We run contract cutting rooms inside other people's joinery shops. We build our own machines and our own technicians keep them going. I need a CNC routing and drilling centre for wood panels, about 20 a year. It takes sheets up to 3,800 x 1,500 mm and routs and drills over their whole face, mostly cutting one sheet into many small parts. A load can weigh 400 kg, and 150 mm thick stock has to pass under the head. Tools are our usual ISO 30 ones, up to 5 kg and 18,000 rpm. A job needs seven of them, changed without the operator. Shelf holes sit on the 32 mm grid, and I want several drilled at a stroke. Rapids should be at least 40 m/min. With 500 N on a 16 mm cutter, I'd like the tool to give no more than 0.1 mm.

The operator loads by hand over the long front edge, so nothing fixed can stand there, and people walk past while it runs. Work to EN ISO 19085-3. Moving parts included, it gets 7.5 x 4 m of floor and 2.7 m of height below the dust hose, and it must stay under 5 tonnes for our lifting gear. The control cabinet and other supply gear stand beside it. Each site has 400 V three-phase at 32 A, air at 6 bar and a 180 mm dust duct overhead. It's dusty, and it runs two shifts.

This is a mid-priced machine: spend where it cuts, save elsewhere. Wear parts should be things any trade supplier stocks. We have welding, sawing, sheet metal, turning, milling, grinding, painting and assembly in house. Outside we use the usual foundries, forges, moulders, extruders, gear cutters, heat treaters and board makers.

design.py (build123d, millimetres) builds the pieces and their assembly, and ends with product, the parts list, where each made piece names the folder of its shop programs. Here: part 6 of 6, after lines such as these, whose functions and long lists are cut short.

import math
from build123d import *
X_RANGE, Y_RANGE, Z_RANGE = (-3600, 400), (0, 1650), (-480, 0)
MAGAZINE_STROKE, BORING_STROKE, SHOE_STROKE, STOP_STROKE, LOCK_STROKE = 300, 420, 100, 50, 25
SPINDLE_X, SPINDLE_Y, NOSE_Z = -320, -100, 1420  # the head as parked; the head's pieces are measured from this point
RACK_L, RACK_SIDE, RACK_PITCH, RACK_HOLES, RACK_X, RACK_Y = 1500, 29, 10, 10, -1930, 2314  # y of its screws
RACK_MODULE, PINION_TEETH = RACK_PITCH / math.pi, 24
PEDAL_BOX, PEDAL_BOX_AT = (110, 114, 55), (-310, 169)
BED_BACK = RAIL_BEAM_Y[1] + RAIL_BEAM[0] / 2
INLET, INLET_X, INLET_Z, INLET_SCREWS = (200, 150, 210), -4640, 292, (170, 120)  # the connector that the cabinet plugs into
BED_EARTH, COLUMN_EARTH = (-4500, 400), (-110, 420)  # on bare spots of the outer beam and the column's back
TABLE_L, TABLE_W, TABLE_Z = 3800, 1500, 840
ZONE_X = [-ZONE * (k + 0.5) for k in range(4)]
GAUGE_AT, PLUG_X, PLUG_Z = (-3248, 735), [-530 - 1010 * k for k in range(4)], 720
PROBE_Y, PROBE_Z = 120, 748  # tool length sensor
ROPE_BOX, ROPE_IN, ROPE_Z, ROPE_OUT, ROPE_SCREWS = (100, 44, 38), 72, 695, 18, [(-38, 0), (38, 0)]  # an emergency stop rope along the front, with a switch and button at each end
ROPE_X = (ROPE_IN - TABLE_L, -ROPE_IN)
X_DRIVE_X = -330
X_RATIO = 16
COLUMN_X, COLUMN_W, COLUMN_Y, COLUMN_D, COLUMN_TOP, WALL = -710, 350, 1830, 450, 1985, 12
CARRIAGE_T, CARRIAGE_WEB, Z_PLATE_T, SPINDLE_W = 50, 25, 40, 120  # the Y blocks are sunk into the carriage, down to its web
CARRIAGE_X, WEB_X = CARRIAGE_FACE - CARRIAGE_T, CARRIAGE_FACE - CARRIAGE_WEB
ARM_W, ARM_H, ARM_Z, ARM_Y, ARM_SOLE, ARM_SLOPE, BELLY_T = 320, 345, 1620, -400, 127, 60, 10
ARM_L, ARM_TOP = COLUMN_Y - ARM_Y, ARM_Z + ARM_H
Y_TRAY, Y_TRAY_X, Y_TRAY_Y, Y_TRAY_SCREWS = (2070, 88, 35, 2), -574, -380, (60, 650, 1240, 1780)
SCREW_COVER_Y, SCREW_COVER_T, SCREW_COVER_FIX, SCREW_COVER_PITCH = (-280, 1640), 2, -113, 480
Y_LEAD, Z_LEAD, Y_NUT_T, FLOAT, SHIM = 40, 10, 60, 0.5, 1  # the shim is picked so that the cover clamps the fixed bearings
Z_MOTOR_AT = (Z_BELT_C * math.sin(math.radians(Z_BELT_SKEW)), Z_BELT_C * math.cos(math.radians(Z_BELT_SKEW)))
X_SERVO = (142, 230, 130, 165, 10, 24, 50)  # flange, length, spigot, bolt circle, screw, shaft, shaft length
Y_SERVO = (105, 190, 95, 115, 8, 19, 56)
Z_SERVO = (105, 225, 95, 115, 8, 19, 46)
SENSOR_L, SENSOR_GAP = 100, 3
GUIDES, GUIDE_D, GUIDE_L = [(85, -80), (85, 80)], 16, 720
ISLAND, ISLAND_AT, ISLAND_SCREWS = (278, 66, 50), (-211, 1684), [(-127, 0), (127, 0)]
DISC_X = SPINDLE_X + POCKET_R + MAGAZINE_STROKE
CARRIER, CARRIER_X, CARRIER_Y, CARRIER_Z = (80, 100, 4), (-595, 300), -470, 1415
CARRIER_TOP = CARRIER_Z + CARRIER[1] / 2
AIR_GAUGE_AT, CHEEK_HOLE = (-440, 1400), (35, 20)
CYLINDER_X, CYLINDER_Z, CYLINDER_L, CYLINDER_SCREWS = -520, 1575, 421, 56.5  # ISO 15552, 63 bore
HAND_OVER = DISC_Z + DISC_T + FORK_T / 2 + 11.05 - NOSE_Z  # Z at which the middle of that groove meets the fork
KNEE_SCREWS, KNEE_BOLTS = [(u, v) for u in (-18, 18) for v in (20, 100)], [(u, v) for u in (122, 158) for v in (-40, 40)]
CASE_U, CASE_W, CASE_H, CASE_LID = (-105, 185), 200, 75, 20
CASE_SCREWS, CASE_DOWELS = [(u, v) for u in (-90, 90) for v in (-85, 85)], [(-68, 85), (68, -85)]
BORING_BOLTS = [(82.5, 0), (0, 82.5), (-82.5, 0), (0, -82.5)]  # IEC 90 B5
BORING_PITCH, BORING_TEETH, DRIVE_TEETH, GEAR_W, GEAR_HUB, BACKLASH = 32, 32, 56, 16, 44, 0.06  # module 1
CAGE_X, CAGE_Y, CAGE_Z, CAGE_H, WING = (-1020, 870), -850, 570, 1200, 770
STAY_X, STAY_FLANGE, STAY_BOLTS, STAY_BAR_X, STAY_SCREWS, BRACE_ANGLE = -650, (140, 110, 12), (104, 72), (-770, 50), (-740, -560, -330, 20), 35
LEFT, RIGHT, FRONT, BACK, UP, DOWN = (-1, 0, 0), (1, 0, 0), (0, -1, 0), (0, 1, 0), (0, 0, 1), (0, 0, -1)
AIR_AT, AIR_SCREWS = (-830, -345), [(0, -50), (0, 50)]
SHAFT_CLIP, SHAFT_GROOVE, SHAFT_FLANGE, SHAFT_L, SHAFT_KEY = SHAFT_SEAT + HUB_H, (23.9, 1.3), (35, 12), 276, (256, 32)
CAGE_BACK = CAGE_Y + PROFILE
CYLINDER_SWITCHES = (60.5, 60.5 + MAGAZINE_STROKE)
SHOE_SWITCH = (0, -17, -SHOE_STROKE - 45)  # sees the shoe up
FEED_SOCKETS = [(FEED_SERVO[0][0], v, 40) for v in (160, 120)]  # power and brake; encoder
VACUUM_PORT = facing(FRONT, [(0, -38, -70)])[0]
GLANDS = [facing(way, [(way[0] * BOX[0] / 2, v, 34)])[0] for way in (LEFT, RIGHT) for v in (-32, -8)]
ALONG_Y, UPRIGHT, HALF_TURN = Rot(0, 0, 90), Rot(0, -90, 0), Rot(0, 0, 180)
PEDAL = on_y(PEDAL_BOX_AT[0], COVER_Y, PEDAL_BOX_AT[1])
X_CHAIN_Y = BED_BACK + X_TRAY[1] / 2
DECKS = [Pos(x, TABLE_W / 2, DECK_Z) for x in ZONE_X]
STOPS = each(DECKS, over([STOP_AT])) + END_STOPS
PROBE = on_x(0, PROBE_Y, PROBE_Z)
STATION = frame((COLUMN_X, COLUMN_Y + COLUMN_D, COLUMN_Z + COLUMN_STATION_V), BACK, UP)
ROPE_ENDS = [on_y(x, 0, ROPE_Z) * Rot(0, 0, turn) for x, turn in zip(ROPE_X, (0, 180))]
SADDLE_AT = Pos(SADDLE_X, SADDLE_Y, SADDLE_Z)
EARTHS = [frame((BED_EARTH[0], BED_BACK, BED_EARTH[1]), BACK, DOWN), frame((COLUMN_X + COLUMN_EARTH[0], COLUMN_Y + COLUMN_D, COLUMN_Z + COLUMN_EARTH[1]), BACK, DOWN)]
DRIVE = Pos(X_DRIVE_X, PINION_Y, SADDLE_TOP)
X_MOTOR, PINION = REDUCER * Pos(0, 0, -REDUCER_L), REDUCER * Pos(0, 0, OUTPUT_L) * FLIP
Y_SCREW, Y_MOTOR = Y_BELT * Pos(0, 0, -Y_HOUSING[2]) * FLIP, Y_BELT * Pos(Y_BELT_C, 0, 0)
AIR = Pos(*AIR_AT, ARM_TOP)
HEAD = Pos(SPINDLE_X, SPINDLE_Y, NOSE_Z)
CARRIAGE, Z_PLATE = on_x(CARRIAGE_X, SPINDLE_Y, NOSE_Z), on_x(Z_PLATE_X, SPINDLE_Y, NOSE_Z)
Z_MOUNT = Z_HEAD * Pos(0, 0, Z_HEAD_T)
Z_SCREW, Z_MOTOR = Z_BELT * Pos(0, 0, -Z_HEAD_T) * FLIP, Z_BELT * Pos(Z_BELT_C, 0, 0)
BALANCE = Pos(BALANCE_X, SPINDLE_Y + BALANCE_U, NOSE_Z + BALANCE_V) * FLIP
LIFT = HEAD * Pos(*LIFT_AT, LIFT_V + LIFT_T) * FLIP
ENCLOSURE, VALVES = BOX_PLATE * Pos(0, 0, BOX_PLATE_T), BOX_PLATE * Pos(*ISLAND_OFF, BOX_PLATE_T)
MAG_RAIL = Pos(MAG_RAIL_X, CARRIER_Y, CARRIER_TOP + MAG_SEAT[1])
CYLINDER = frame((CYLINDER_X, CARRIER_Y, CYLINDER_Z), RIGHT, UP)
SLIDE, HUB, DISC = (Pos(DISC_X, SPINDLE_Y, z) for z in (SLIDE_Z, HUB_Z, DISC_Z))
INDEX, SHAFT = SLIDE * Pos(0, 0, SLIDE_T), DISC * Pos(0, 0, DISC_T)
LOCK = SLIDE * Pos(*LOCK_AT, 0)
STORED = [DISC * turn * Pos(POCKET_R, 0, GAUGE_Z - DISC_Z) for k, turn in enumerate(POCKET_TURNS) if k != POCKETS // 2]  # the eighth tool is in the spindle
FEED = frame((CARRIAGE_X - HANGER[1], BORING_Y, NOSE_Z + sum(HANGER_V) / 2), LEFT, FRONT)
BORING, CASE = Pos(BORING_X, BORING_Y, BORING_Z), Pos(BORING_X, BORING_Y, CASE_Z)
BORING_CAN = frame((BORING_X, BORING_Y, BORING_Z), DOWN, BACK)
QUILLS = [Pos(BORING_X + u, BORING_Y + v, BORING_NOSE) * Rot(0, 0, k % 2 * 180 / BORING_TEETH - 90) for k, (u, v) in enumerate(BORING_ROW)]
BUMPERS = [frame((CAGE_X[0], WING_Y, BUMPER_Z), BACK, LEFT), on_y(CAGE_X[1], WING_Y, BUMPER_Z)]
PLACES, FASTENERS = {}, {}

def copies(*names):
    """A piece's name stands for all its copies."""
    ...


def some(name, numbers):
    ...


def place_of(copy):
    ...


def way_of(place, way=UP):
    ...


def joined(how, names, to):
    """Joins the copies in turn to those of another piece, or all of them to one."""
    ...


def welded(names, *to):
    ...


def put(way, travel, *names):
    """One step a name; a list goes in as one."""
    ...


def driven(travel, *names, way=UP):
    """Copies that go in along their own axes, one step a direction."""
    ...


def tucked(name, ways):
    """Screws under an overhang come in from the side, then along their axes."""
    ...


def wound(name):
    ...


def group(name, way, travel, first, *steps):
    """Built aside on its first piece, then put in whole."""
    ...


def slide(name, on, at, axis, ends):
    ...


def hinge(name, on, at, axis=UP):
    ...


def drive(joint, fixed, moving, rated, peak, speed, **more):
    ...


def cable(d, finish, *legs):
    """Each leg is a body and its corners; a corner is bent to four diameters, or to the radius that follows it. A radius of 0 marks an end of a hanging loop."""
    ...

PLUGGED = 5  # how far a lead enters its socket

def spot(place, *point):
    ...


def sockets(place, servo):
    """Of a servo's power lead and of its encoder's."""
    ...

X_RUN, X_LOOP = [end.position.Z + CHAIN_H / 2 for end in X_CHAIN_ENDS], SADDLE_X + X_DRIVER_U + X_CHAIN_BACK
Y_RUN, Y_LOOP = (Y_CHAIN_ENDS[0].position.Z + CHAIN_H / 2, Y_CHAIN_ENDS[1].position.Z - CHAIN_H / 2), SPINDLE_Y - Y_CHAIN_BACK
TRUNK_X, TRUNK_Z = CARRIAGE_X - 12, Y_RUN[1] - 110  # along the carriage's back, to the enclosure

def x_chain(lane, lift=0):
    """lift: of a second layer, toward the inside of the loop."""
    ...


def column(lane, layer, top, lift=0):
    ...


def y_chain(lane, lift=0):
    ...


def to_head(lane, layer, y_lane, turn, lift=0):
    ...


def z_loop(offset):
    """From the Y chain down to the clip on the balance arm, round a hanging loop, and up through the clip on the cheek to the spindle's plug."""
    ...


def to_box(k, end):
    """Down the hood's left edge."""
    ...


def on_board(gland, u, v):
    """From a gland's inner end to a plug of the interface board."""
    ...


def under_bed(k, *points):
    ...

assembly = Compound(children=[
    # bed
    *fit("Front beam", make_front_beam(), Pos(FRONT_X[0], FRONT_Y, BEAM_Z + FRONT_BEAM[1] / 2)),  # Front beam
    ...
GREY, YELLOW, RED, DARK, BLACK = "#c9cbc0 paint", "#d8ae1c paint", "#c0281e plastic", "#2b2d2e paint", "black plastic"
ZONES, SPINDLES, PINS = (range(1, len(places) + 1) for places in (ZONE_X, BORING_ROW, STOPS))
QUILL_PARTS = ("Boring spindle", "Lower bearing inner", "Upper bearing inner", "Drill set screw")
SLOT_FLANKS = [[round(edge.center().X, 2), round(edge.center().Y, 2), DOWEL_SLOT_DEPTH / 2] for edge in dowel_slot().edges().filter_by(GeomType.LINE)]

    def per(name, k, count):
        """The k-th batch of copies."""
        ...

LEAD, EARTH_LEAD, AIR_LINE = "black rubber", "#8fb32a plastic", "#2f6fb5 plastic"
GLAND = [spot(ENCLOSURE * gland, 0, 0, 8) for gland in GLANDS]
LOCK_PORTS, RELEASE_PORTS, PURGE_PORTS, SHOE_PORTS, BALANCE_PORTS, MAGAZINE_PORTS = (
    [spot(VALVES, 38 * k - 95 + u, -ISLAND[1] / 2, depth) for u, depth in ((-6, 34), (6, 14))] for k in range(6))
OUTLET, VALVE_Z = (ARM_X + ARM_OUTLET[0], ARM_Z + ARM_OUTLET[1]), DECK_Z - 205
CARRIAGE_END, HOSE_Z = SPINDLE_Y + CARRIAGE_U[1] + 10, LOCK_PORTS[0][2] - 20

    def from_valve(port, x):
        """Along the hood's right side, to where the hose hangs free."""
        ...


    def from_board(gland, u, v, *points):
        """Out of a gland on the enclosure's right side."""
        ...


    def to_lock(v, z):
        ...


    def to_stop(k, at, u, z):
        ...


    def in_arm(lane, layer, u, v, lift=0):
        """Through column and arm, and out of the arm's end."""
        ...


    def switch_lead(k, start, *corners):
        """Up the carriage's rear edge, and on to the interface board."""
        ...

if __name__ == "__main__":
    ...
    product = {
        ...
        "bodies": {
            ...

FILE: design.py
            "x": copies("X block", "Saddle", "Saddle rib", "Column pad", "Rack oiler", "Saddle screw", "Pinion guard", "Pinion guard screw", "X switch", "X chain driver", "X driver screw", "X chain loop", "X drive plate",
                        "X drive washer", "X drive screw", "X reducer", "Reducer screw", "Column grommet", "Arm grommet", "Outlet grommet", "Earth terminal-2", "Earth screw-2",
                        "X motor", "X motor screw", "Column foot", "Column bolt", "Column dowel", "Column side", "Column front", "Column back", "Column web", "Column cap",
                        "Arm face", "Arm top", "Arm belly", "Arm web", "Arm end", "Y rail seat", "Housing pad", "Y buffer", "Y rail", "Y rail screw", "Y chain tray", "Y tray screw", "Y chain run", "Y screw cover", "Screw cover screw",
                        "Air unit", "Air unit screw", "Y rear housing", "Y front housing", "Y housing bolt", "Y bearing cover", "Y cover screw", "Y fixed bearing outer", "Y floating bearing outer",
                        "Y shim", "Y motor plate", "Y plate washer", "Y plate screw", "Y motor", "Y motor screw", "Y belt", "Belt guard-1", "Stop station", "Stop button", "Name plate-2",
                        *per("Guard screw", 1, 4), "Station screw", "Chain screw", *per("Switch nut", 1, 3), *some("Switch cam", (5, 6)), *some("Cam screw", range(9, 13)),
                        "Front block", "Strut pad", "Strut pad screw", "Cage strut", "Strut end", "Cage beam", "Cage bracket", "Stay flange", "Stay washer", "Stay bolt", "Stay tube", "Stay brace", "Stay bar", "Cage screw",
                        "Cage post", "Cage bar", "Sill bar", "Top bar", "Wing bar", "Bar screw", "Wing screw", "Lower mesh", "Middle mesh", "Pane", "Lower gasket", "Middle gasket", "Pane gasket",
                        "Lower pane", "Middle pane", "Bumper back", "Bumper pad", "Bumper screw", "Bracket screw"),
            "x pinion": copies("Pinion", "Pinion key", "Pinion set screw", "X reducer output"),
            "x rotor": copies("X motor shaft", "X motor key", "X reducer input"),
            "y screw": copies("Y ball screw", "Y fixed bearing inner", "Y floating bearing inner", "Y lock nut", "Y circlip", "Y screw key", "Y screw pulley", "Y pulley set screw-2"),
            "y rotor": copies("Y motor shaft", "Y motor key", "Y motor pulley", "Y pulley set screw-1"),
            "y": copies("Y block", "Carriage", "Carriage screw", "Y ball nut", "Y nut bracket", "Y nut screw", "Y bracket screw", "Y switch", "Z switch",
                        "Y chain driver", "Y driver screw", "Y chain loop", *per("Chain bolt", 2, 2), *per("Chain nut", 2, 2), *some("Switch nut", range(4, 10)),
                        "Cable clip-1", "Clip screw-1", "Z rail", "Z rail screw", "Balance arm", "Balance arm screw", "Balance cylinder",
                        "Z head", "Z head screw", "Z bearing cover", "Z cover screw", "Z fixed bearing outer", "Z floating bearing outer", "Z foot", "Z foot screw", "Z buffer",
                        "Z shim", "Z motor plate", "Z plate washer", "Z plate screw", "Z motor", "Z motor screw", "Z belt", "Belt guard-2", *per("Guard screw", 2, 4),
                        "Hood face", "Hood side", "Hood floor", "Hood top", "Hood collar", "Hood bar", "Hood screw", "Slide ring", "Dust hose", "Hose clamp", "Duct sleeve",
                        "Box plate", "Enclosure", "Enclosure screw", "Interface board", "Interface screw", "Enclosure lid", "Enclosure lid screw", "Valve island", "Island screw",
                        "Magazine carrier", "Carrier strut", "Carrier root", "Root screw", "Carrier cheek", "Cylinder post", "Magazine rail seat", "Magazine rail", "Magazine rail screw",
                        "Magazine cylinder", "Cylinder screw", "Boring hanger", "Hanger screw", "Feed cylinder", "Feed screw", "Air gauge"),
            "z screw": copies("Z ball screw", "Z fixed bearing inner", "Z floating bearing inner", "Z lock nut", "Z circlip", "Z screw key", "Z screw pulley", "Z pulley set screw-2"),
            "z rotor": copies("Z motor shaft", "Z motor key", "Z motor pulley", "Z pulley set screw-1"),
            "z": copies("Z block", "Z plate", "Z block screw", "Z ball nut", "Z nut housing", "Z nut screw", "Z housing screw", "Switch cam-7", *per("Cam screw", 7, 2), "Spindle", "Spindle screw",
                        "Balance lug", "Lug screw", "Balance piston", "Lift bracket", "Ball bush", "Bush screw", "Shoe cylinder", "Z cheek", "Cheek screw", "Cable clip-2", "Clip screw-2"),
            "spindle": copies("Spindle shaft", "Gripper", "Tool holder-1", "Cutter-1"),
            "shoe": copies("Shoe piston", "Shoe yoke", "Yoke set screw", "Guide rod", "Guide rod screw", "Shoe plate", "Dust tube", "Brush", "Brush screw"),
            "magazine": copies("Magazine block", "Magazine piston", "Rod nut", "Rod coupler", "Push lug", "Coupler screw", "Push lug screw", "Magazine slide", "Magazine block screw", "Magazine hub",
                               "Magazine cover", "Hub screw", "Hub bearing outer", "Index motor", "Index screw", "Lock cylinder", "Lock screw"),
            "lock": copies("Lock pin"),
            "disc": copies("Magazine shaft", "Hub bearing inner", "Magazine circlip", "Magazine key", "Index sleeve", "Index set screw", "Magazine disc", "Disc screw", "Lock bush", "Tool fork", "Fork screw")
            + copies("Tool holder")[1:] + copies("Cutter")[1:],
            "boring feed": copies("Feed slider", "Boring knee", "Knee screw", "Knee bolt", "Gear case", "Gear case lid", "Case dowel", "Case screw", "Boring motor", "Boring motor screw",
                                  "Lower bearing outer", "Upper bearing outer", "Wave washer", "Shaft seal", "Grease nipple", "Drill guard", "Drill guard screw"),
            "boring rotor": copies("Boring motor shaft", "Boring key", "Boring gear", "Gear set screw"),
            **{f"drill {k}": [*(f"{name}-{k}" for name in QUILL_PARTS), f"{'Right' if k % 2 else 'Left'}-hand drill-{(k + 1) // 2}"] for k in SPINDLES},
            **{f"stop {k}": [f"Stop pin-{k}"] for k in PINS},
        },
        "joins": [
            # bed and table frame, MAG welded; the chip strips are spot welded
            *welded("Leg", "Foot plate", "Front beam, Inner beam, Outer beam"), *welded("Front beam cap, Front rail seat, Cover rib", "Front beam"),
            *welded("Rail beam cap, X rail seat", "Inner beam, Outer beam"), *welded("Long cross member", "Front beam", "Inner beam"), *welded("Short cross member", "Inner beam", "Outer beam"),
            *[[member, "Table bearer-1", "weld"] for member in copies("Long cross member")[:-1]], *welded("Table pad", "Front beam, Table bearer"),
            *welded("Rack seat", "Outer beam"), *welded("X stop post", "Inner beam"), *welded("Table rib, End rib", "Front skirt", "Rear skirt"),
            *welded("Left chip strip, Chip strip", "Left bed cover, Bed cover, Right bed cover"),
            # saddle, column and arm
            *welded("Saddle rib, Column pad", "Saddle"), *welded("Column side, Column front, Column back", "Column foot", "Column cap"), *welded("Column side", "Column front", "Column back", "Column web"),
            *welded("Arm face, Arm top, Arm belly", "Column front", "Arm end"), *welded("Arm face, Arm belly, Arm web, Housing pad", "Arm top"), *welded("Arm belly, Arm web, Y rail seat", "Arm face"),
            # hood, shoe and magazine carrier
            *welded("Hood face", "Hood side-1", "Hood side-2", "Hood floor"), *welded("Hood side", "Hood floor", "Hood top"), *welded("Hood collar", "Hood top"),
            *welded("Hood bar", "Hood side-2"), *welded("Box plate", "Hood face-1"), *welded("Dust tube", "Shoe plate"),
            *welded("Carrier strut, Carrier cheek, Cylinder post, Magazine rail seat", "Magazine carrier"), *welded("Carrier root", "Carrier strut"),
            # cage
            *welded("Strut pad, Strut end", "Cage strut"), *welded("Stay flange, Stay bar, Stay brace", "Stay tube"), *welded("Stay brace", "Stay bar"),
            *welded("Cage strut, Cage bracket", "Cage beam"),
            # glued
            *joined("glue", "Name plate", "Right bed cover, Lower pane"), *joined("glue", "Front board", "Rear board"), *joined("glue", "Zone seal", "Deck"), *joined("glue", "Y buffer", "Y bearing cover"),
            *joined("glue", "Upper bearing outer", "Gear case lid"),
            # seats and grips; the fixed bearings of the ball screws are slip fits, clamped by lock nut and cover; all screws that ride on an axis get thread locker
            *joined("press", "Column dowel", "Saddle"), *joined("press", "Case dowel", "Gear case"), *joined("press", "Tail cap", "Zone valve-1"),
            *joined("press", "Deck dowel", "Front skirt"), *joined("press", "Lock bush", "Magazine disc"), *joined("snap", "Grommet", "Front skirt"),
            *joined("press", "Y floating bearing inner", "Y ball screw"), *joined("press", "Z floating bearing inner", "Z ball screw"),
            *joined("snap", "Column grommet, Arm grommet, Outlet grommet, Slide ring", "Column back, Column cap, Column front, Arm end, Hood floor"),
            *joined("press", "Hub bearing inner", "Magazine shaft"), *joined("press", "Hub bearing outer", "Magazine hub"),
            *joined("press", "Lower bearing inner, Upper bearing inner", "Boring spindle"), *joined("press", "Shaft seal", "Gear case"),
            *joined("clamp", "Gripper", "Tool holder-1"), *joined("snap", "Y circlip, Z circlip, Magazine circlip", "Y ball screw, Z ball screw, Magazine shaft"),
            *[[holder, fork, "snap"] for holder, fork in zip(copies("Tool holder")[1:], some("Tool fork", (1, 2, 3, 4, 6, 7, 8)))],
            *joined("clamp", "Hose clamp, Hood collar, Duct sleeve", "Dust hose"),
        ],
        "joints": [
            slide("x", "bed", SADDLE_AT, RIGHT, X_RANGE), hinge("x pinion", "x", DRIVE), hinge("x rotor", "x", X_MOTOR),
            slide("y", "x", CARRIAGE, BACK, Y_RANGE), hinge("y screw", "x", Y_SCREW, BACK), hinge("y rotor", "x", Y_MOTOR, BACK),
            slide("z", "y", Z_PLATE, UP, Z_RANGE), hinge("z screw", "y", Z_SCREW), hinge("z rotor", "y", Z_MOTOR),
            hinge("spindle", "z", HEAD), slide("shoe", "z", LIFT, UP, (-SHOE_STROKE, 0)),
            slide("magazine", "y", MAG_RAIL, RIGHT, (-MAGAZINE_STROKE, 0)), slide("lock", "magazine", LOCK, UP, (0, LOCK_STROKE)), {**hinge("disc", "magazine", DISC), "after": {"lock": LOCK_STROKE}},
            slide("boring feed", "y", FEED, UP, (-BORING_STROKE, 0)), hinge("boring rotor", "boring feed", BORING),
            *[hinge(f"drill {k}", "boring feed", at) for k, at in zip(SPINDLES, QUILLS)],
            *[slide(f"stop {k}", "bed", at, UP, (0, STOP_STROKE)) for k, at in zip(PINS, STOPS)],
        ],
        "couples": [
            {"follows": "x pinion", "drive": "x", "ratio": 360 / (PINION_TEETH * RACK_PITCH), "between": ["Pinion-1", "Rack-3"], "unit": True},
            {"follows": "x rotor", "drive": "x pinion", "ratio": X_RATIO, "between": ["X reducer input-1", "X reducer output-1"], "unit": True},
            {"follows": "y screw", "drive": "y", "ratio": -360 / Y_LEAD, "between": ["Y ball screw-1", "Y ball nut-1"], "unit": True},
            {"follows": "y rotor", "drive": "y screw", "between": ["Y motor pulley-1", "Y screw pulley-1"], "belt": "Y belt-1"},
            {"follows": "z screw", "drive": "z", "ratio": -360 / Z_LEAD, "between": ["Z ball screw-1", "Z ball nut-1"], "unit": True},
            {"follows": "z rotor", "drive": "z screw", "between": ["Z motor pulley-1", "Z screw pulley-1"], "belt": "Z belt-1"},
            {"follows": "drill 3", "drive": "boring rotor", "ratio": -DRIVE_TEETH / BORING_TEETH, "between": ["Boring spindle-3", "Boring gear-1"]},
            *[{"follows": f"drill {k}", "drive": f"drill {j}", "ratio": -1, "between": some("Boring spindle", (k, j))} for k, j in ((2, 3), (1, 2), (4, 3), (5, 4))],
        ],
        "drives": [
            drive("x", "X motor-1", "X motor shaft-1", 3100, 7500, 750),
            drive("y", "Y motor-1", "Y motor shaft-1", 1600, 4000, 750),
            drive("z", "Z motor-1", "Z motor shaft-1", 3200, 8000, 250, brake=True),
            drive("spindle", "Spindle-1", "Spindle shaft-1", 6, 7, 108000),
            drive("shoe", "Shoe cylinder-1", "Shoe piston-1", 220, 220, 200),
            drive("magazine", "Magazine cylinder-1", "Magazine piston-1", 1680, 1680, 300),
            drive("disc", "Index motor-1", "Index sleeve-1", 10, 20, 90),
            drive("lock", "Lock cylinder-1", "Lock pin-1", 290, 290, 100),
            drive("boring feed", "Feed cylinder-1", "Feed slider-1", 1350, 3500, 500, brake=True),
            drive("boring rotor", "Boring motor-1", "Boring motor shaft-1", 7.2, 18, 17400),
            *[drive(f"stop {k}", f"Stop cylinder-{k}", f"Stop pin-{k}", 450, 450, 100) for k in PINS],
        ],
        "tools": [{"on": "Spindle shaft-1", "at": [SPINDLE_X, SPINDLE_Y, NOSE_Z - 125], "payload_kg": 5}],
        # The cabinet takes 400 V three-phase 32 A, and holds the main switch, a breaker for each drive, the drives and a fused 24 V 10 A supply; its leads, air at 6 bar and vacuum plug into the inlet.
        # Earth: a wire of its own to the bed and one to the column; carriage and slide by the earth cores of the Z servo and the spindle.
        # X, Y, Z and boring feed servos: drives of 18, 10, 7 and 6 A peak; leads 4 x 2.5, 4 x 1.5, 4 x 1.5 and 4 x 0.75, the last two with a pair for the brake's 24 V 0.6 A output; an encoder lead each.
        # Spindle: inverter, 16 A, lead 4 x 4; its thermistor and clamp sensors go to the inverter by a second lead. Boring motor: contactor, 4.6 A, lead 4 x 1.5 with a pair for its thermal protector.
        # Interface board, by the control lead: a steady 24 V 2 A rail for the spindle's fan and the switches of Y, Z and the cylinders, and a 24 V 4 A rail through the safety relay for the valves and the index servo.
        # Valves, from the left: disc lock, tool release, spindle purge, shoe, balance, magazine; without current the disc is locked, the tool stays clamped, and shoe and magazine stop where they are.
        # X switches, zone valves, vacuum switches, stop pins' switches, air pressure switch, tool probe and pedal box: the controller's own inputs and outputs. The valves of the six stops stand in the cabinet.
        # Spindles and feeds run only with air, with vacuum in each chosen zone and with the pins down; the magazine moves only with the shoe up and the disc locked.
        # Rope switches, the column's and the console's stop buttons, and the bumpers: two channels to the safety relay. It brakes the drives, then drops their contactors, both brakes, the switched rail and the dump valve; the vacuum stays on.
        # X stops in 27 from 420 mm/s, within the give of the bumpers' faces. Its drive allows more only while the relay's input for the fence and mats round the bed, which stand apart like the cabinet, is closed.
        "cables": [
            *[cable(d, LEAD, *x_chain(lane), ("x", (COLUMN_X + 60, X_CHAIN_Y + lane, X_RUN[1]), (COLUMN_X + 60, X_CHAIN_Y + lane, z), (x + 70, X_CHAIN_Y + lane, z), (x + 70, y, z), (x, y, z)))
              for d, lane, (x, y, z) in zip((12, 8), (-82, -71), sockets(X_MOTOR, X_SERVO))],
            *[cable(d, LEAD, *column(lane, layer, z), ("x", (x - 60, COLUMN_Y, z), (x - 60, y, z), (x, y, z)))
              for d, lane, layer, (x, y, z) in zip((10, 8), (-61, -51), (1, -1), sockets(Y_MOTOR * HALF_TURN, Y_SERVO))],
            *[cable(d, LEAD, *to_head(lane, layer, y_lane, 350), ("y", (x, y + 80, z), (x, y, z)))
              for d, lane, layer, y_lane, (x, y, z) in zip((11, 7), (-40, -30), (1, -1), (18, 8.5), sockets(Z_MOUNT * Pos(*Z_MOTOR_AT, 0), Z_SERVO))],

            *[cable(d, LEAD, *to_head(lane, layer, y_lane, 315), *z_loop(offset)) for d, lane, layer, y_lane, offset in ((14, -18, 1, -2.5, -3), (6, -7, -1, -13, 7))],
            cable(10, LEAD, *to_head(2, 1, -29, 265), ("y", (WEB_X + 15, CARRIAGE_END + 10, Y_RUN[1]), (WEB_X + 15, CARRIAGE_END + 10, 1385)),
                  ("boring feed", spot(BORING_CAN, 210, -20, -125), spot(BORING_CAN, 125 - PLUGGED, -20, -125))),
            cable(11, LEAD, *to_head(13, -1, 29.5, 90), ("y", (Y_TRAY_X + 29.5, SPINDLE_Y + 90, TRUNK_Z), (TRUNK_X, SPINDLE_Y - 40, TRUNK_Z)), to_box(0, GLAND[1]), on_board(GLANDS[1], -71, 0)),
            *[cable(4, LEAD, switch_lead(k, spot(at, 0, 0, SENSOR_L), spot(at, 0, 0, SENSOR_L + 30) + (12,)), to_box(2, GLAND[0]), on_board(GLANDS[0], -58, -28))
              for k, at in enumerate(PLACES["Y switch"] + PLACES["Z switch"])],
            *[cable(d, LEAD, *to_head(lane, 3, y_lane, 278, 10), ("y", (WEB_X + u, CARRIAGE_END + 23, Y_RUN[1] - 10), (WEB_X + u, CARRIAGE_END + 23, z), (x, y + 50, z), (x, y, z)))
              for d, lane, y_lane, u, (x, y, z) in zip((9, 6), (-51, -30), (-17, 10), (5, 16), (spot(FEED, x - 15 + PLUGGED, y, z) for x, y, z in FEED_SOCKETS))],
            *[cable(3, LEAD, ("y", spot(CYLINDER, 0, 41, z), spot(CYLINDER, 0, 56, z), spot(CYLINDER, 0, 56, 95 + 4 * k), (CYLINDER_X + 95 + 4 * k, *GLAND[0][1:]), GLAND[0]), on_board(GLANDS[0], -20, -27))
              for k, z in enumerate(CYLINDER_SWITCHES)],
            cable(7, LEAD, from_board(2, 71, -8, (-40, -400, 1720), (-20, -330, 1690)), ("magazine", (DISC_X + 230, -250, 1600), spot(INDEX, 230, 0, 28), spot(INDEX, 155, 0, 28))),
            cable(4, LEAD, from_board(2, -20, -30, (-50, -400, 1720), (-30, -330, 1680)), to_lock(0, -28)),
            cable(3, LEAD, from_board(2, -20, -30, (-60, -400, 1720), (-115, -220, HOSE_Z + 20)), ("z", spot(LIFT, 70, *SHOE_SWITCH[1:]), spot(LIFT, *SHOE_SWITCH))),
            cable(4, LEAD, from_board(3, 71, -28, (-70, -400, 1720), (-140, -220, HOSE_Z + 20)), ("z", spot(HEAD, 170, -30, 500), spot(HEAD, SPINDLE_W / 2 - 4, -30, 500))),
            cable(7, LEAD, from_board(3, 71, 16, (-30, GLAND[3][1], ISLAND_AT[1]), spot(VALVES, ISLAND[0] / 2, 0, 12))),
            *[cable(8, LEAD, *in_arm(lane, side, 5 * side, 0),
                    ("x", (OUTLET[0], ARM_Y - 60 + 5 * side, 1950, 60), (STAY_X + 50, ARM_Y - 60 + 5 * side, 1950, 70), (STAY_X + 50, ARM_Y - 60 + 5 * side, 1700),
                     (STAY_X + 50, CAGE_BACK + 10, 1700), (x - 90 * side, CAGE_BACK + 10, 1700), spot(at, -90, 1035, 0), spot(at, 0, 1035, 0)))
              for lane, side, x, at in zip((23, 32), (-1, 1), CAGE_X, BUMPERS)],
            cable(6, LEAD, *in_arm(27, -3, 0, 6, 10), ("x", (-800, ARM_Y - 55, 1815), (-885, ARM_Y - 55, 1900, 80), (-885, ARM_Y - 55, 2050), spot(AIR, -28, -28, 85))),
            cable(7, LEAD, *x_chain(41), ("x", (COLUMN_X, X_CHAIN_Y + 41, X_RUN[1]), (COLUMN_X + 110, COLUMN_Y + COLUMN_D + 30, 1100), spot(STATION, -90, 0, 30), spot(STATION, -34, 0, 30))),
            *[cable(4, LEAD, *x_chain(48 + 5 * k), ("x", (COLUMN_X + 100, X_CHAIN_Y + 48 + 5 * k, X_RUN[1]), (COLUMN_X + 100, X_CHAIN_Y, 740), (COLUMN_X + 200 + 5 * k, COLUMN_Y + COLUMN_D + 40, 740),
                                                   (COLUMN_X + 200 + 5 * k, y + 80, 740), (x, y, 740), (x, y, z)))
              for k, (x, y, z) in enumerate(spot(at, 0, 0, SENSOR_L) for at in PLACES["X switch"])],
            *[cable(6, LEAD, under_bed(k, (x, TABLE_W / 2 - 90, VALVE_Z - 70), (x, TABLE_W / 2 - 25 + PLUGGED, VALVE_Z - 70))) for k, x in enumerate(ZONE_X)],
            cable(6, LEAD, under_bed(4, (60, 400, 600), (60, PROBE_Y + 60, PROBE_Z + 19), spot(PROBE, 30, 19, 45))),
            *[cable(7, LEAD, under_bed(5 + k, (x, 300, 600), (x, 150, ROPE_Z), (x, -PLUGGED, ROPE_Z))) for k, x in enumerate(ROPE_X)],
            cable(3, RED, ("bed", *[spot(at, ROPE_BOX[0] / 2 + 18, 0, ROPE_OUT) for at in ROPE_ENDS])),  # the stop rope
            cable(7, LEAD, under_bed(7, (PEDAL_BOX_AT[0] - 130, 350, 140), spot(PEDAL, -130, -29, 28), spot(PEDAL, PLUGGED - PEDAL_BOX[0] / 2, -29, 28))),
            *[cable(3, LEAD, to_stop(14 + k, at, 0, -93)) for k, at in enumerate(STOPS)],
            *[cable(4, LEAD, under_bed(20 + k, spot(at, 0, -180, -205), spot(at, 0, -180, -70), spot(at * VACUUM_PORT, 0, 0, 68 - PLUGGED))) for k, at in enumerate(DECKS)],
            cable(5, EARTH_LEAD, ("bed", (INLET_X + INLET[0] / 2 - 30, BED_BACK + 25, 300), spot(EARTHS[0], 100, 0, 25), spot(EARTHS[0], 50, 0, 3.5), spot(EARTHS[0], 27, 0, 3.5))),
            cable(5, EARTH_LEAD, *x_chain(80), ("x", *[(COLUMN_X + COLUMN_EARTH[0], X_CHAIN_Y + 80, z) for z in (X_RUN[1], 800)], spot(EARTHS[1], 90, 0, 3.5), spot(EARTHS[1], 27, 0, 3.5))),
            # air: inlet to regulator, to the valve island, to the cylinders; vacuum: inlet to the zone valves in a row
            cable(12, AIR_LINE, *column(68, 1, COLUMN_TOP + 110), ("x", (AIR_AT[0] - 15, COLUMN_Y + 40, COLUMN_TOP + 70), (AIR_AT[0] - 15, COLUMN_Y - 100, ARM_TOP + 8), (AIR_AT[0] - 15, -50, ARM_TOP + 8), spot(AIR, 0, 130, 42), spot(AIR, 0, 35, 42))),
            cable(8, AIR_LINE, ("x", spot(AIR, 0, -43, 42), spot(AIR, 0, -85, 42), spot(AIR, 0, -85, 175) + (95,), spot(AIR, 190, -85, 175) + (60,), spot(AIR, 190, 45, 127), (AIR_AT[0] + 190, SCREW_COVER_Y[1], ARM_TOP + 127),
                                (Y_TRAY_X - 20.5, COLUMN_Y - 130, COLUMN_TOP + 150), (Y_TRAY_X - 20.5, COLUMN_Y + 130, COLUMN_TOP + 150), (Y_TRAY_X - 20.5, COLUMN_Y + 130, COLUMN_TOP + 80)),
                  *y_chain(-20.5), ("y", (Y_TRAY_X - 20.5, SPINDLE_Y + 80, Y_RUN[1]), (Y_TRAY_X - 20.5, SPINDLE_Y + 80, TRUNK_Z - 10), (TRUNK_X, SPINDLE_Y - 50, TRUNK_Z - 10)), to_box(-2, spot(VALVES, -ISLAND[0] / 2, 0, 12))),
            cable(6, AIR_LINE, ("y", MAGAZINE_PORTS[0], spot(CYLINDER, 27.5, 0, CYLINDER_L - 20))),
            cable(6, AIR_LINE, ("y", MAGAZINE_PORTS[1], (*MAGAZINE_PORTS[1][:2], HOSE_Z - 10, 18), (CYLINDER_X + 20, CARRIER_Y, HOSE_Z - 10, 18), spot(CYLINDER, 27.5, 0, 20))),
            *[cable(6, AIR_LINE, ("y", port, (*port[:2], HOSE_Z, 18), (port[0], -420 + 8 * k, HOSE_Z + 8, 18), (-40, -420 + 8 * k, HOSE_Z + 8)), to_lock(24 * k - 12, -28)) for k, port in enumerate(LOCK_PORTS)],
            cable(6, AIR_LINE, ("y", BALANCE_PORTS[1], (*BALANCE_PORTS[1][:2], HOSE_Z, 18), (BALANCE_PORTS[1][0], -540, HOSE_Z), (-420, -540, HOSE_Z), (-420, -540, CARRIER_TOP + CHEEK_HOLE[1]),
                                *[(CARRIER_X[0] + u, y, CARRIER_TOP + CHEEK_HOLE[1]) for u, y in ((CHEEK_HOLE[0], -540), (CHEEK_HOLE[0], CARRIER_Y), (-25, CARRIER_Y))],
                                (CARRIER_X[0] - 25, CARRIER_Y, AIR_GAUGE_AT[1]), (AIR_GAUGE_AT[0], CARRIER_Y, AIR_GAUGE_AT[1]), (AIR_GAUGE_AT[0], CARRIER_Y - 30, AIR_GAUGE_AT[1]))),
            *[cable(6, AIR_LINE, from_valve(ports[0], x), ("z", spot(HEAD, 170, v, 450), spot(HEAD, SPINDLE_W / 2 - 4, v, 450))) for ports, x, v in ((RELEASE_PORTS, -160, -15), (PURGE_PORTS, -150, 15))],
            *[cable(6, AIR_LINE, from_valve(port, x), ("z", spot(LIFT, 70, 0, z), spot(LIFT, 15, 0, z))) for port, x, z in zip(SHOE_PORTS, (-135, -125), (-10, -SHOE_STROKE - 70))],
            cable(6, AIR_LINE, from_valve(BALANCE_PORTS[0], -105), ("y", spot(BALANCE, 60, 0, -10), spot(BALANCE, 19, 0, -10))),
            *[cable(6, AIR_LINE, to_stop(8 + k, at, 14, -110)) for k, at in enumerate(STOPS)],
            cable(56, "grey plastic", ("bed", (INLET_X, X_CHAIN_Y, INLET_Z - 65), (INLET_X, X_CHAIN_Y, 40, 170), (INLET_X, TABLE_W / 2, 40, 170), (-4150, TABLE_W / 2, 40, 170), (-4150, TABLE_W / 2, VALVE_Z, 170),
                                       (ZONE_X[-1] - 85, TABLE_W / 2, VALVE_Z))),
            *[cable(56, "grey plastic", ("bed", (left + 85, TABLE_W / 2, VALVE_Z), (right - 85, TABLE_W / 2, VALVE_Z))) for right, left in zip(ZONE_X, ZONE_X[1:])],
            cable(6, AIR_LINE, ("bed", (GAUGE_AT[0], 10, GAUGE_AT[1]), (GAUGE_AT[0], TABLE_W / 2, GAUGE_AT[1]), (ZONE_X[-1] + 33, TABLE_W / 2, GAUGE_AT[1]))),
        ],
        "order": [
            # bed weldment
            {"put": copies("Foot plate")}, *driven(80, "Levelling nut", "Levelling screw"), *put(UP, 200, "Leg"), *put(UP, 400, "Front beam", "Inner beam", "Outer beam"),
            *[step for name in ("Front beam cap", "Rail beam cap") for cap in copies(name) for step in put(RIGHT if place_of(cap).position.X > 0 else LEFT, 30, cap)],
            *put(UP, 400, "Long cross member", "Short cross member", "Table bearer"), *put(UP, 100, "X rail seat", "Front rail seat", "Rack seat", "Table pad", "X stop post"), *put(FRONT, 60, "Cover rib"),
            # guides, rack, covers and cage struts
            *put(UP, 200, "X rail", "Front rail"), *driven(50, "X rail screw"), *put(UP, 100, *copies("Rack"), some("Switch cam", range(1, 5))), *driven(50, "Rack screw", *some("Cam screw", range(1, 9)), "X buffer"),
            *put(RIGHT, 1600, "X block", "Front block"),
            *group("left cover", FRONT, 100, "Left bed cover", put(BACK, 80, "Left chip strip")), *group("middle cover", FRONT, 100, "Bed cover", put(BACK, 80, "Chip strip-1")),
            *group("right cover", FRONT, 100, "Right bed cover", put(BACK, 80, "Chip strip-2"), put(FRONT, 30, "Name plate-1", "Pedal box"), driven(30, "Pedal box screw")),
            *driven(30, "Cover screw"), *put(BACK, 100, *copies("X chain tray"), "Inlet"), *driven(30, "X tray screw", "Inlet screw"), *put(UP, 100, "X chain run"), *driven(90, *per("Chain bolt", 1, 2), *per("Chain nut", 1, 2)),
            *driven(30, "Earth terminal-1", "Earth screw-1"),
            *group("cage frame", UP, 100, "Cage beam", put(DOWN, 30, "Cage strut"), put(UP, 30, "Strut pad"), put(FRONT, 30, "Strut end"), put(RIGHT, 30, "Cage bracket")), *driven(40, "Strut pad screw"),
            # table
            *group("table frame", UP, 200, "Rear skirt", put(FRONT, 50, "Table rib", "End rib", "Front skirt"), put(BACK, 20, "Grommet"),
                   put(FRONT, 50, *[[f"Rope switch-{k}", f"Rope button-{k}"] for k in (1, 2)]), driven(90, "Rope switch screw")),
            *driven(180, "Table bolt"), *driven(30, "Deck dowel"),
            *[step for k in ZONES for step in group(f"zone {k}", UP, 320, f"Deck-{k}", group(f"valve {k}", DOWN, 50, f"Zone valve-{k}", put(UP, 10, f"Valve seal-{k}"), driven(20, f"Vacuum switch-{k}")),
                                                       put(DOWN, 50, [f"Stop cylinder-{k}", f"Stop pin-{k}"]), driven(30, *per("Deck screw", k, 8)))],
            *driven(40, "Skirt screw", "Zone seal"), *put(UP, 50, *copies("Front board", "Rear board")),
            *driven(50, "Tail cap", "Board washer", "Board screw", "Blanking screw", "Vacuum gauge", "Tool probe", "Probe screw", "Rope eye"),
            *put(LEFT, 50, *[[f"Stop cylinder-{k}", f"Stop pin-{k}"] for k in PINS if k not in ZONES]), *driven(90, "End stop screw"),
            # saddle and X drive
            *group("saddle", UP, 150, "Saddle", put(UP, 30, "Saddle rib", "Column pad"), put(DOWN, 30, "Pinion guard"), driven(20, "Pinion guard screw"), driven(120, "X switch", *per("Switch nut", 1, 3))),
            *driven(120, "Saddle screw", "X chain driver", "X driver screw", "X chain loop", *per("Chain screw", 1, 2)),
            *put(UP, 130, "X drive plate"), *driven(60, "X drive washer", "X drive screw"),
            *group("reducer", UP, 300, ["X reducer", "X reducer input", "X reducer output"], driven(20, "Pinion key"), put(DOWN, 60, "Pinion"), driven(20, "Pinion set screw")),
            *tucked("Reducer screw", [[[0, 0, 35], [math.copysign(60, at.position.X - X_DRIVE_X), 0, 0], [0, 0, 300]] for at in PLACES["Reducer screw"]]),
            *group("x motor", UP, 70, ["X motor", "X motor shaft"], driven(20, "X motor key")), *driven(45, "X motor screw", "Rack oiler"),
            # column and arm
            *group("column", UP, 800, "Column foot", put(UP, 30, "Column side-1", "Column front"), put(RIGHT, 30, "Column web", "Column side-2"), put(BACK, 30, "Column back"), put(UP, 30, "Column cap"),
                   group("arm", FRONT, 30, "Arm top", put(DOWN, 30, "Arm face", "Arm web", "Arm belly"), put(FRONT, 30, "Arm end"), put(RIGHT, 30, "Y rail seat"), put(UP, 30, "Housing pad"))),
            *driven(80, "Column dowel", "Column bolt"), *put(BACK, 50, ["Stop station", "Stop button"]), *driven(90, "Station screw"),
            *tucked("Arm grommet", [[[0, COLUMN_D / 2 - WALL, 0], [0, 0, 300]]]), *driven(30, "Column grommet", "Outlet grommet", "Earth terminal-2", "Earth screw-2"),
            *put(RIGHT, 100, "Y rail", some("Switch cam", (5, 6))), *driven(50, "Y rail screw", *some("Cam screw", range(9, 13))), *put(FRONT, 700, "Y block"),
            *put(UP, 60, "Y chain tray", "Air unit"), *driven(60, "Y tray screw", "Y chain run", *per("Chain screw", 2, 2), "Air unit screw"),
            # Y drive
            *group("y screw", UP, 200, ["Y ball screw", "Y ball nut"], put(FRONT, 250, "Y nut bracket"), driven(50, "Y nut screw"),
                   group("y rear bearing", BACK, 170, "Y rear housing", put(FRONT, 40, "Y shim", ["Y fixed bearing inner", "Y fixed bearing outer"], "Y bearing cover-1"), driven(30, *per("Y cover screw", 1, 4), "Y buffer-1")),
                   put(BACK, 90, "Y lock nut"),
                   group("y front bearing", FRONT, 90, "Y front housing", put(BACK, 40, ["Y floating bearing inner", "Y floating bearing outer"], "Y bearing cover-2"), driven(30, *per("Y cover screw", 2, 4), "Y buffer-2")),
                   put(FRONT, 40, "Y circlip"), driven(20, "Y screw key")),
            *driven(130, "Y housing bolt"), *put(BACK, 70, "Y motor plate"), *driven(35, "Y plate washer", "Y plate screw"),
            *group("y motor", FRONT, 70, ["Y motor", "Y motor shaft"], driven(20, "Y motor key")), *driven(30, "Y motor screw"),
            *put(BACK, 50, "Y motor pulley", "Y screw pulley"), *driven(20, "Y pulley set screw"), *wound("Y belt"), *put(BACK, 52, "Belt guard-1"), *driven(20, *per("Guard screw", 1, 4)),
            *put(LEFT, 220, "Y screw cover"), *driven(30, "Screw cover screw"),
            # carriage
            *group("carriage", RIGHT, 250, "Carriage", put(LEFT, 30, "Y chain driver"), put(RIGHT, 30, "Balance arm"), put(DOWN, 30, "Y chain loop"),
                   driven(80, "Balance arm screw"), driven(45, "Y driver screw", *per("Chain bolt", 2, 2), *per("Chain nut", 2, 2), "Cable clip-1", "Clip screw-1"),
                   driven(110, "Y switch", "Z switch", *some("Switch nut", range(4, 10)))),
            *driven(80, "Carriage screw", "Y bracket screw"),
            *group("hanger", LEFT, 50, "Boring hanger", put(LEFT, 30, ["Feed cylinder", "Feed slider"]), driven(100, "Feed screw")), *driven(70, "Hanger screw"),
            *group("carrier", DOWN, 400, "Magazine carrier", put(BACK, 30, "Carrier strut"), put(RIGHT, 30, "Carrier root"), put(FRONT, 30, "Carrier cheek"), put(UP, 30, "Cylinder post", "Magazine rail seat")),
            *driven(70, "Root screw", "Air gauge"), *put(RIGHT, 50, "Z rail"), *driven(40, "Z rail screw"), *put(UP, 400, "Z block"),
            # Z drive and slide
            *group("z screw", RIGHT, 400, ["Z ball screw", "Z ball nut"], put(DOWN, 600, "Z nut housing"), driven(35, "Z nut screw"),
                   group("z top bearing", UP, 120, "Z head", put(DOWN, 40, "Z shim", ["Z fixed bearing inner", "Z fixed bearing outer"], "Z bearing cover"), driven(30, "Z cover screw", *per("Z buffer", 1, 2))),
                   put(UP, 70, "Z lock nut"),
                   group("z foot bearing", DOWN, 60, "Z foot", put(UP, 30, ["Z floating bearing inner", "Z floating bearing outer"]), driven(30, *per("Z buffer", 2, 2))),
                   put(DOWN, 40, "Z circlip"), driven(20, "Z screw key")),
            *driven(80, "Z head screw", "Z foot screw"), *put(UP, 60, "Z motor plate"), *driven(35, "Z plate washer", "Z plate screw"),
            *group("z motor", DOWN, 60, ["Z motor", "Z motor shaft"], driven(20, "Z motor key")), *driven(260, "Z motor screw"),
            *put(UP, 50, "Z motor pulley", "Z screw pulley"), *driven(20, "Z pulley set screw"), *wound("Z belt"), *put(UP, 60, "Belt guard-2"), *driven(20, *per("Guard screw", 2, 4)),
            *group("z slide", RIGHT, 400, "Z plate", put(RIGHT, 130, "Z cheek", ["Spindle", "Spindle shaft", "Gripper"]),
                   group("lift", RIGHT, 130, "Lift bracket", driven(90, "Ball bush", "Bush screw")), put(LEFT, 30, "Switch cam-7"),
                   driven(60, "Cheek screw", "Spindle screw", *per("Cam screw", 7, 2), "Cable clip-2", "Clip screw-2")),
            *driven(60, "Z block screw", "Z housing screw"), *put(BACK, 60, "Balance lug"), *driven(70, "Lug screw"), *put(UP, 80, ["Balance cylinder", "Balance piston"], ["Shoe cylinder", "Shoe piston"]),
            # shoe, hood and hose
            *put(DOWN, 30, "Shoe yoke"),
            *group("shoe", [[0, 0, -130], [900, 0, 0]], 0, "Shoe plate", put(UP, 30, "Dust tube"), put(DOWN, 30, "Brush"), driven(25, "Brush screw")),
            *put(UP, GUIDE_L + 20, "Guide rod"), *driven(140, "Guide rod screw"), *driven(30, "Yoke set screw"),
            *group("hood", UP, 700, "Hood floor", put(UP, 30, "Hood side"), put(FRONT, 30, "Hood face-1"), put(BACK, 30, "Hood face-2"), put(UP, 30, "Hood top", "Hood collar"),
                   put(LEFT, 30, "Hood bar"), put(FRONT, 30, "Box plate"), put(DOWN, 20, "Slide ring")),
            *driven(35, "Hood screw"), *put(UP, 130, "Hose clamp-1"), *put(UP, 60, "Dust hose"), *driven(60, "Hose clamp-2", "Duct sleeve"),
            *driven(70, "Enclosure", "Enclosure screw", "Interface board", "Interface screw", "Enclosure lid", "Enclosure lid screw", "Valve island", "Island screw"),
            # magazine
            *put(UP, 50, "Magazine rail"), *driven(35, "Magazine rail screw"), *put(RIGHT, 300, "Magazine block"),
            *group("magazine", RIGHT, 500, "Magazine slide",
                   group("hub", DOWN, 30, "Magazine hub", put(DOWN, 30, ["Hub bearing inner-1", "Hub bearing outer-1"]), put(UP, 30, ["Hub bearing inner-2", "Hub bearing outer-2"])),
                   put(DOWN, 30, ["Lock cylinder", "Lock pin"]), driven(30, "Lock screw"),
                   put(DOWN, 160, "Magazine cover"), driven(80, "Hub screw"), put(DOWN, SHAFT_L + 10, "Magazine shaft"), put(UP, 110, "Magazine circlip"), driven(20, "Magazine key"),
                   put(UP, 80, ["Index motor", "Index sleeve"]), driven(30, "Index screw", "Index set screw"),
                   group("disc", DOWN, 120, "Magazine disc", put(UP, 20, "Lock bush", "Tool fork"), driven(30, "Fork screw"),
                         *[put(way_of(place, RIGHT), 60, [holder, cutter]) for place, holder, cutter in zip(STORED, copies("Tool holder")[1:], copies("Cutter")[1:])]),
                   driven(30, "Disc screw")),
            *driven(35, "Magazine block screw"), *put(RIGHT, 30, ["Magazine cylinder", "Magazine piston"]), *driven(40, "Cylinder screw"), *put(RIGHT, 60, "Rod nut", "Rod coupler"), *put(UP, 80, "Push lug"),
            *driven(55, "Push lug screw", "Coupler screw"), *put(DOWN, 200, ["Tool holder-1", "Cutter-1"]),
            # boring unit
            *put(LEFT, 30, "Boring knee"), *driven(90, "Knee screw"),
            *group("boring head", [[0, 0, -20], [-400, 0, 0]], 0, "Gear case", put(UP, 80, "Wave washer", "Case dowel"),
                   group("boring spindles", UP, 160, "Boring spindle-1", put(UP, 30, *copies("Boring spindle")[1:]), put(DOWN, 100, ["Lower bearing inner", "Lower bearing outer"]), put(UP, 20, ["Upper bearing inner", "Upper bearing outer"])),
                   group("boring drive", UP, 60, "Gear case lid",
                         group("boring motor", UP, 60, ["Boring motor", "Boring motor shaft"], driven(20, "Boring key")),
                         tucked("Boring motor screw", [[[0, 0, 27], [v, u, 0]] for u, v in BORING_BOLTS]), put(DOWN, 40, "Boring gear"), driven(20, "Gear set screw")),
                   driven(35, "Case screw", "Grease nipple"), put(DOWN, 90, "Shaft seal"), put(DOWN, 40, "Right-hand drill", "Left-hand drill"), driven(10, "Drill set screw"),
                   put(DOWN, 130, "Drill guard"), driven(30, "Drill guard screw")),
            *tucked("Knee bolt", [[[0, 0, 105], [0, math.copysign(250, v), 0]] for _, v in KNEE_BOLTS]),
            # cage
            *group("stay", FRONT, 30, "Stay tube", put(BACK, 30, "Stay flange"), put(FRONT, 30, "Stay bar"), put(UP, 50, "Stay brace")), *driven(40, "Stay washer", "Stay bolt"),
            *group("cage", FRONT, 900, "Cage bar-1", put(UP, 30, "Sill bar"),
                   group("lower panel", UP, 30, "Lower mesh", put(FRONT, 20, "Lower pane", "Name plate-2"), wound("Lower gasket")), put(UP, 30, "Cage bar-2"),
                   group("middle panel", UP, 30, "Middle mesh", put(FRONT, 20, "Middle pane"), wound("Middle gasket")), put(UP, 30, "Cage bar-3"), group("window", UP, 30, "Pane", wound("Pane gasket")), put(UP, 30, "Top bar"),
                   driven(30, "Bar screw"), put(UP, CAGE_H + 20, some("Cage post", (1, 2))),
                   *[group(f"wing {k + 1}", UP, CAGE_H, bar, driven(30, *copies("Wing screw")[k::len(PLACES["Wing bar"])])) for k, bar in enumerate(copies("Wing bar"))],
                   put(UP, CAGE_H + 20, some("Cage post", (3, 4))),
                   *[put(way, 30, [f"Bumper back-{k}", f"Bumper pad-{k}"]) for k, way in ((1, LEFT), (2, RIGHT))],
                   driven(70, "Bumper screw")),
            *driven(80, "Cage screw", "Bracket screw"),
        ],
        "show": [
            {"move": {"x": -3300, "y": 350, **{f"stop {k}": STOP_STROKE for k in PINS}}, "seconds": 1.1},
            {"move": {f"stop {k}": 0 for k in PINS}, "seconds": 0.2},
            {"move": {"z": -454, "shoe": -SHOE_STROKE, "spindle": 720}, "seconds": 0.5},
            {"move": {"y": 1400, "spindle": 2160}, "seconds": 0.7},
            {"move": {"x": -2300, "spindle": 3600}, "seconds": 0.6},
            {"move": {"z": 0, "shoe": 0, "boring feed": -406, "boring rotor": 720}, "seconds": 0.6},
            {"move": {"boring feed": 0, "boring rotor": 1440, "lock": LOCK_STROKE}, "seconds": 0.4},
            {"move": {"x": 0, "y": 0, "disc": 360}, "seconds": 1},
            {"move": {"z": HAND_OVER, "lock": 0}, "seconds": 0.4},
            {"move": {"magazine": -MAGAZINE_STROKE}, "seconds": 0.6},  # the empty fork takes the spindle's tool
        ],
        "carries": [{"on": copies("Front board", "Rear board"), "newtons": 4000}],
        # the lid is measured from its underside, its dowel hole and one flank of the slot; the other flank's place is the slot's width
        "tolerances": {"Gear case lid": {"datums": [[CASE_U[1] / 2, 0, 0], [*CASE_DOWELS[1], CASE_LID / 2], SLOT_FLANKS[0]], "features": [{"at": SLOT_FLANKS[1], "place": 0.025}]}},
        "spec": {"grams": 4200000, "volts": 400, "watts": 18000},  # the mass is an estimate, without cabinet and pump
    }
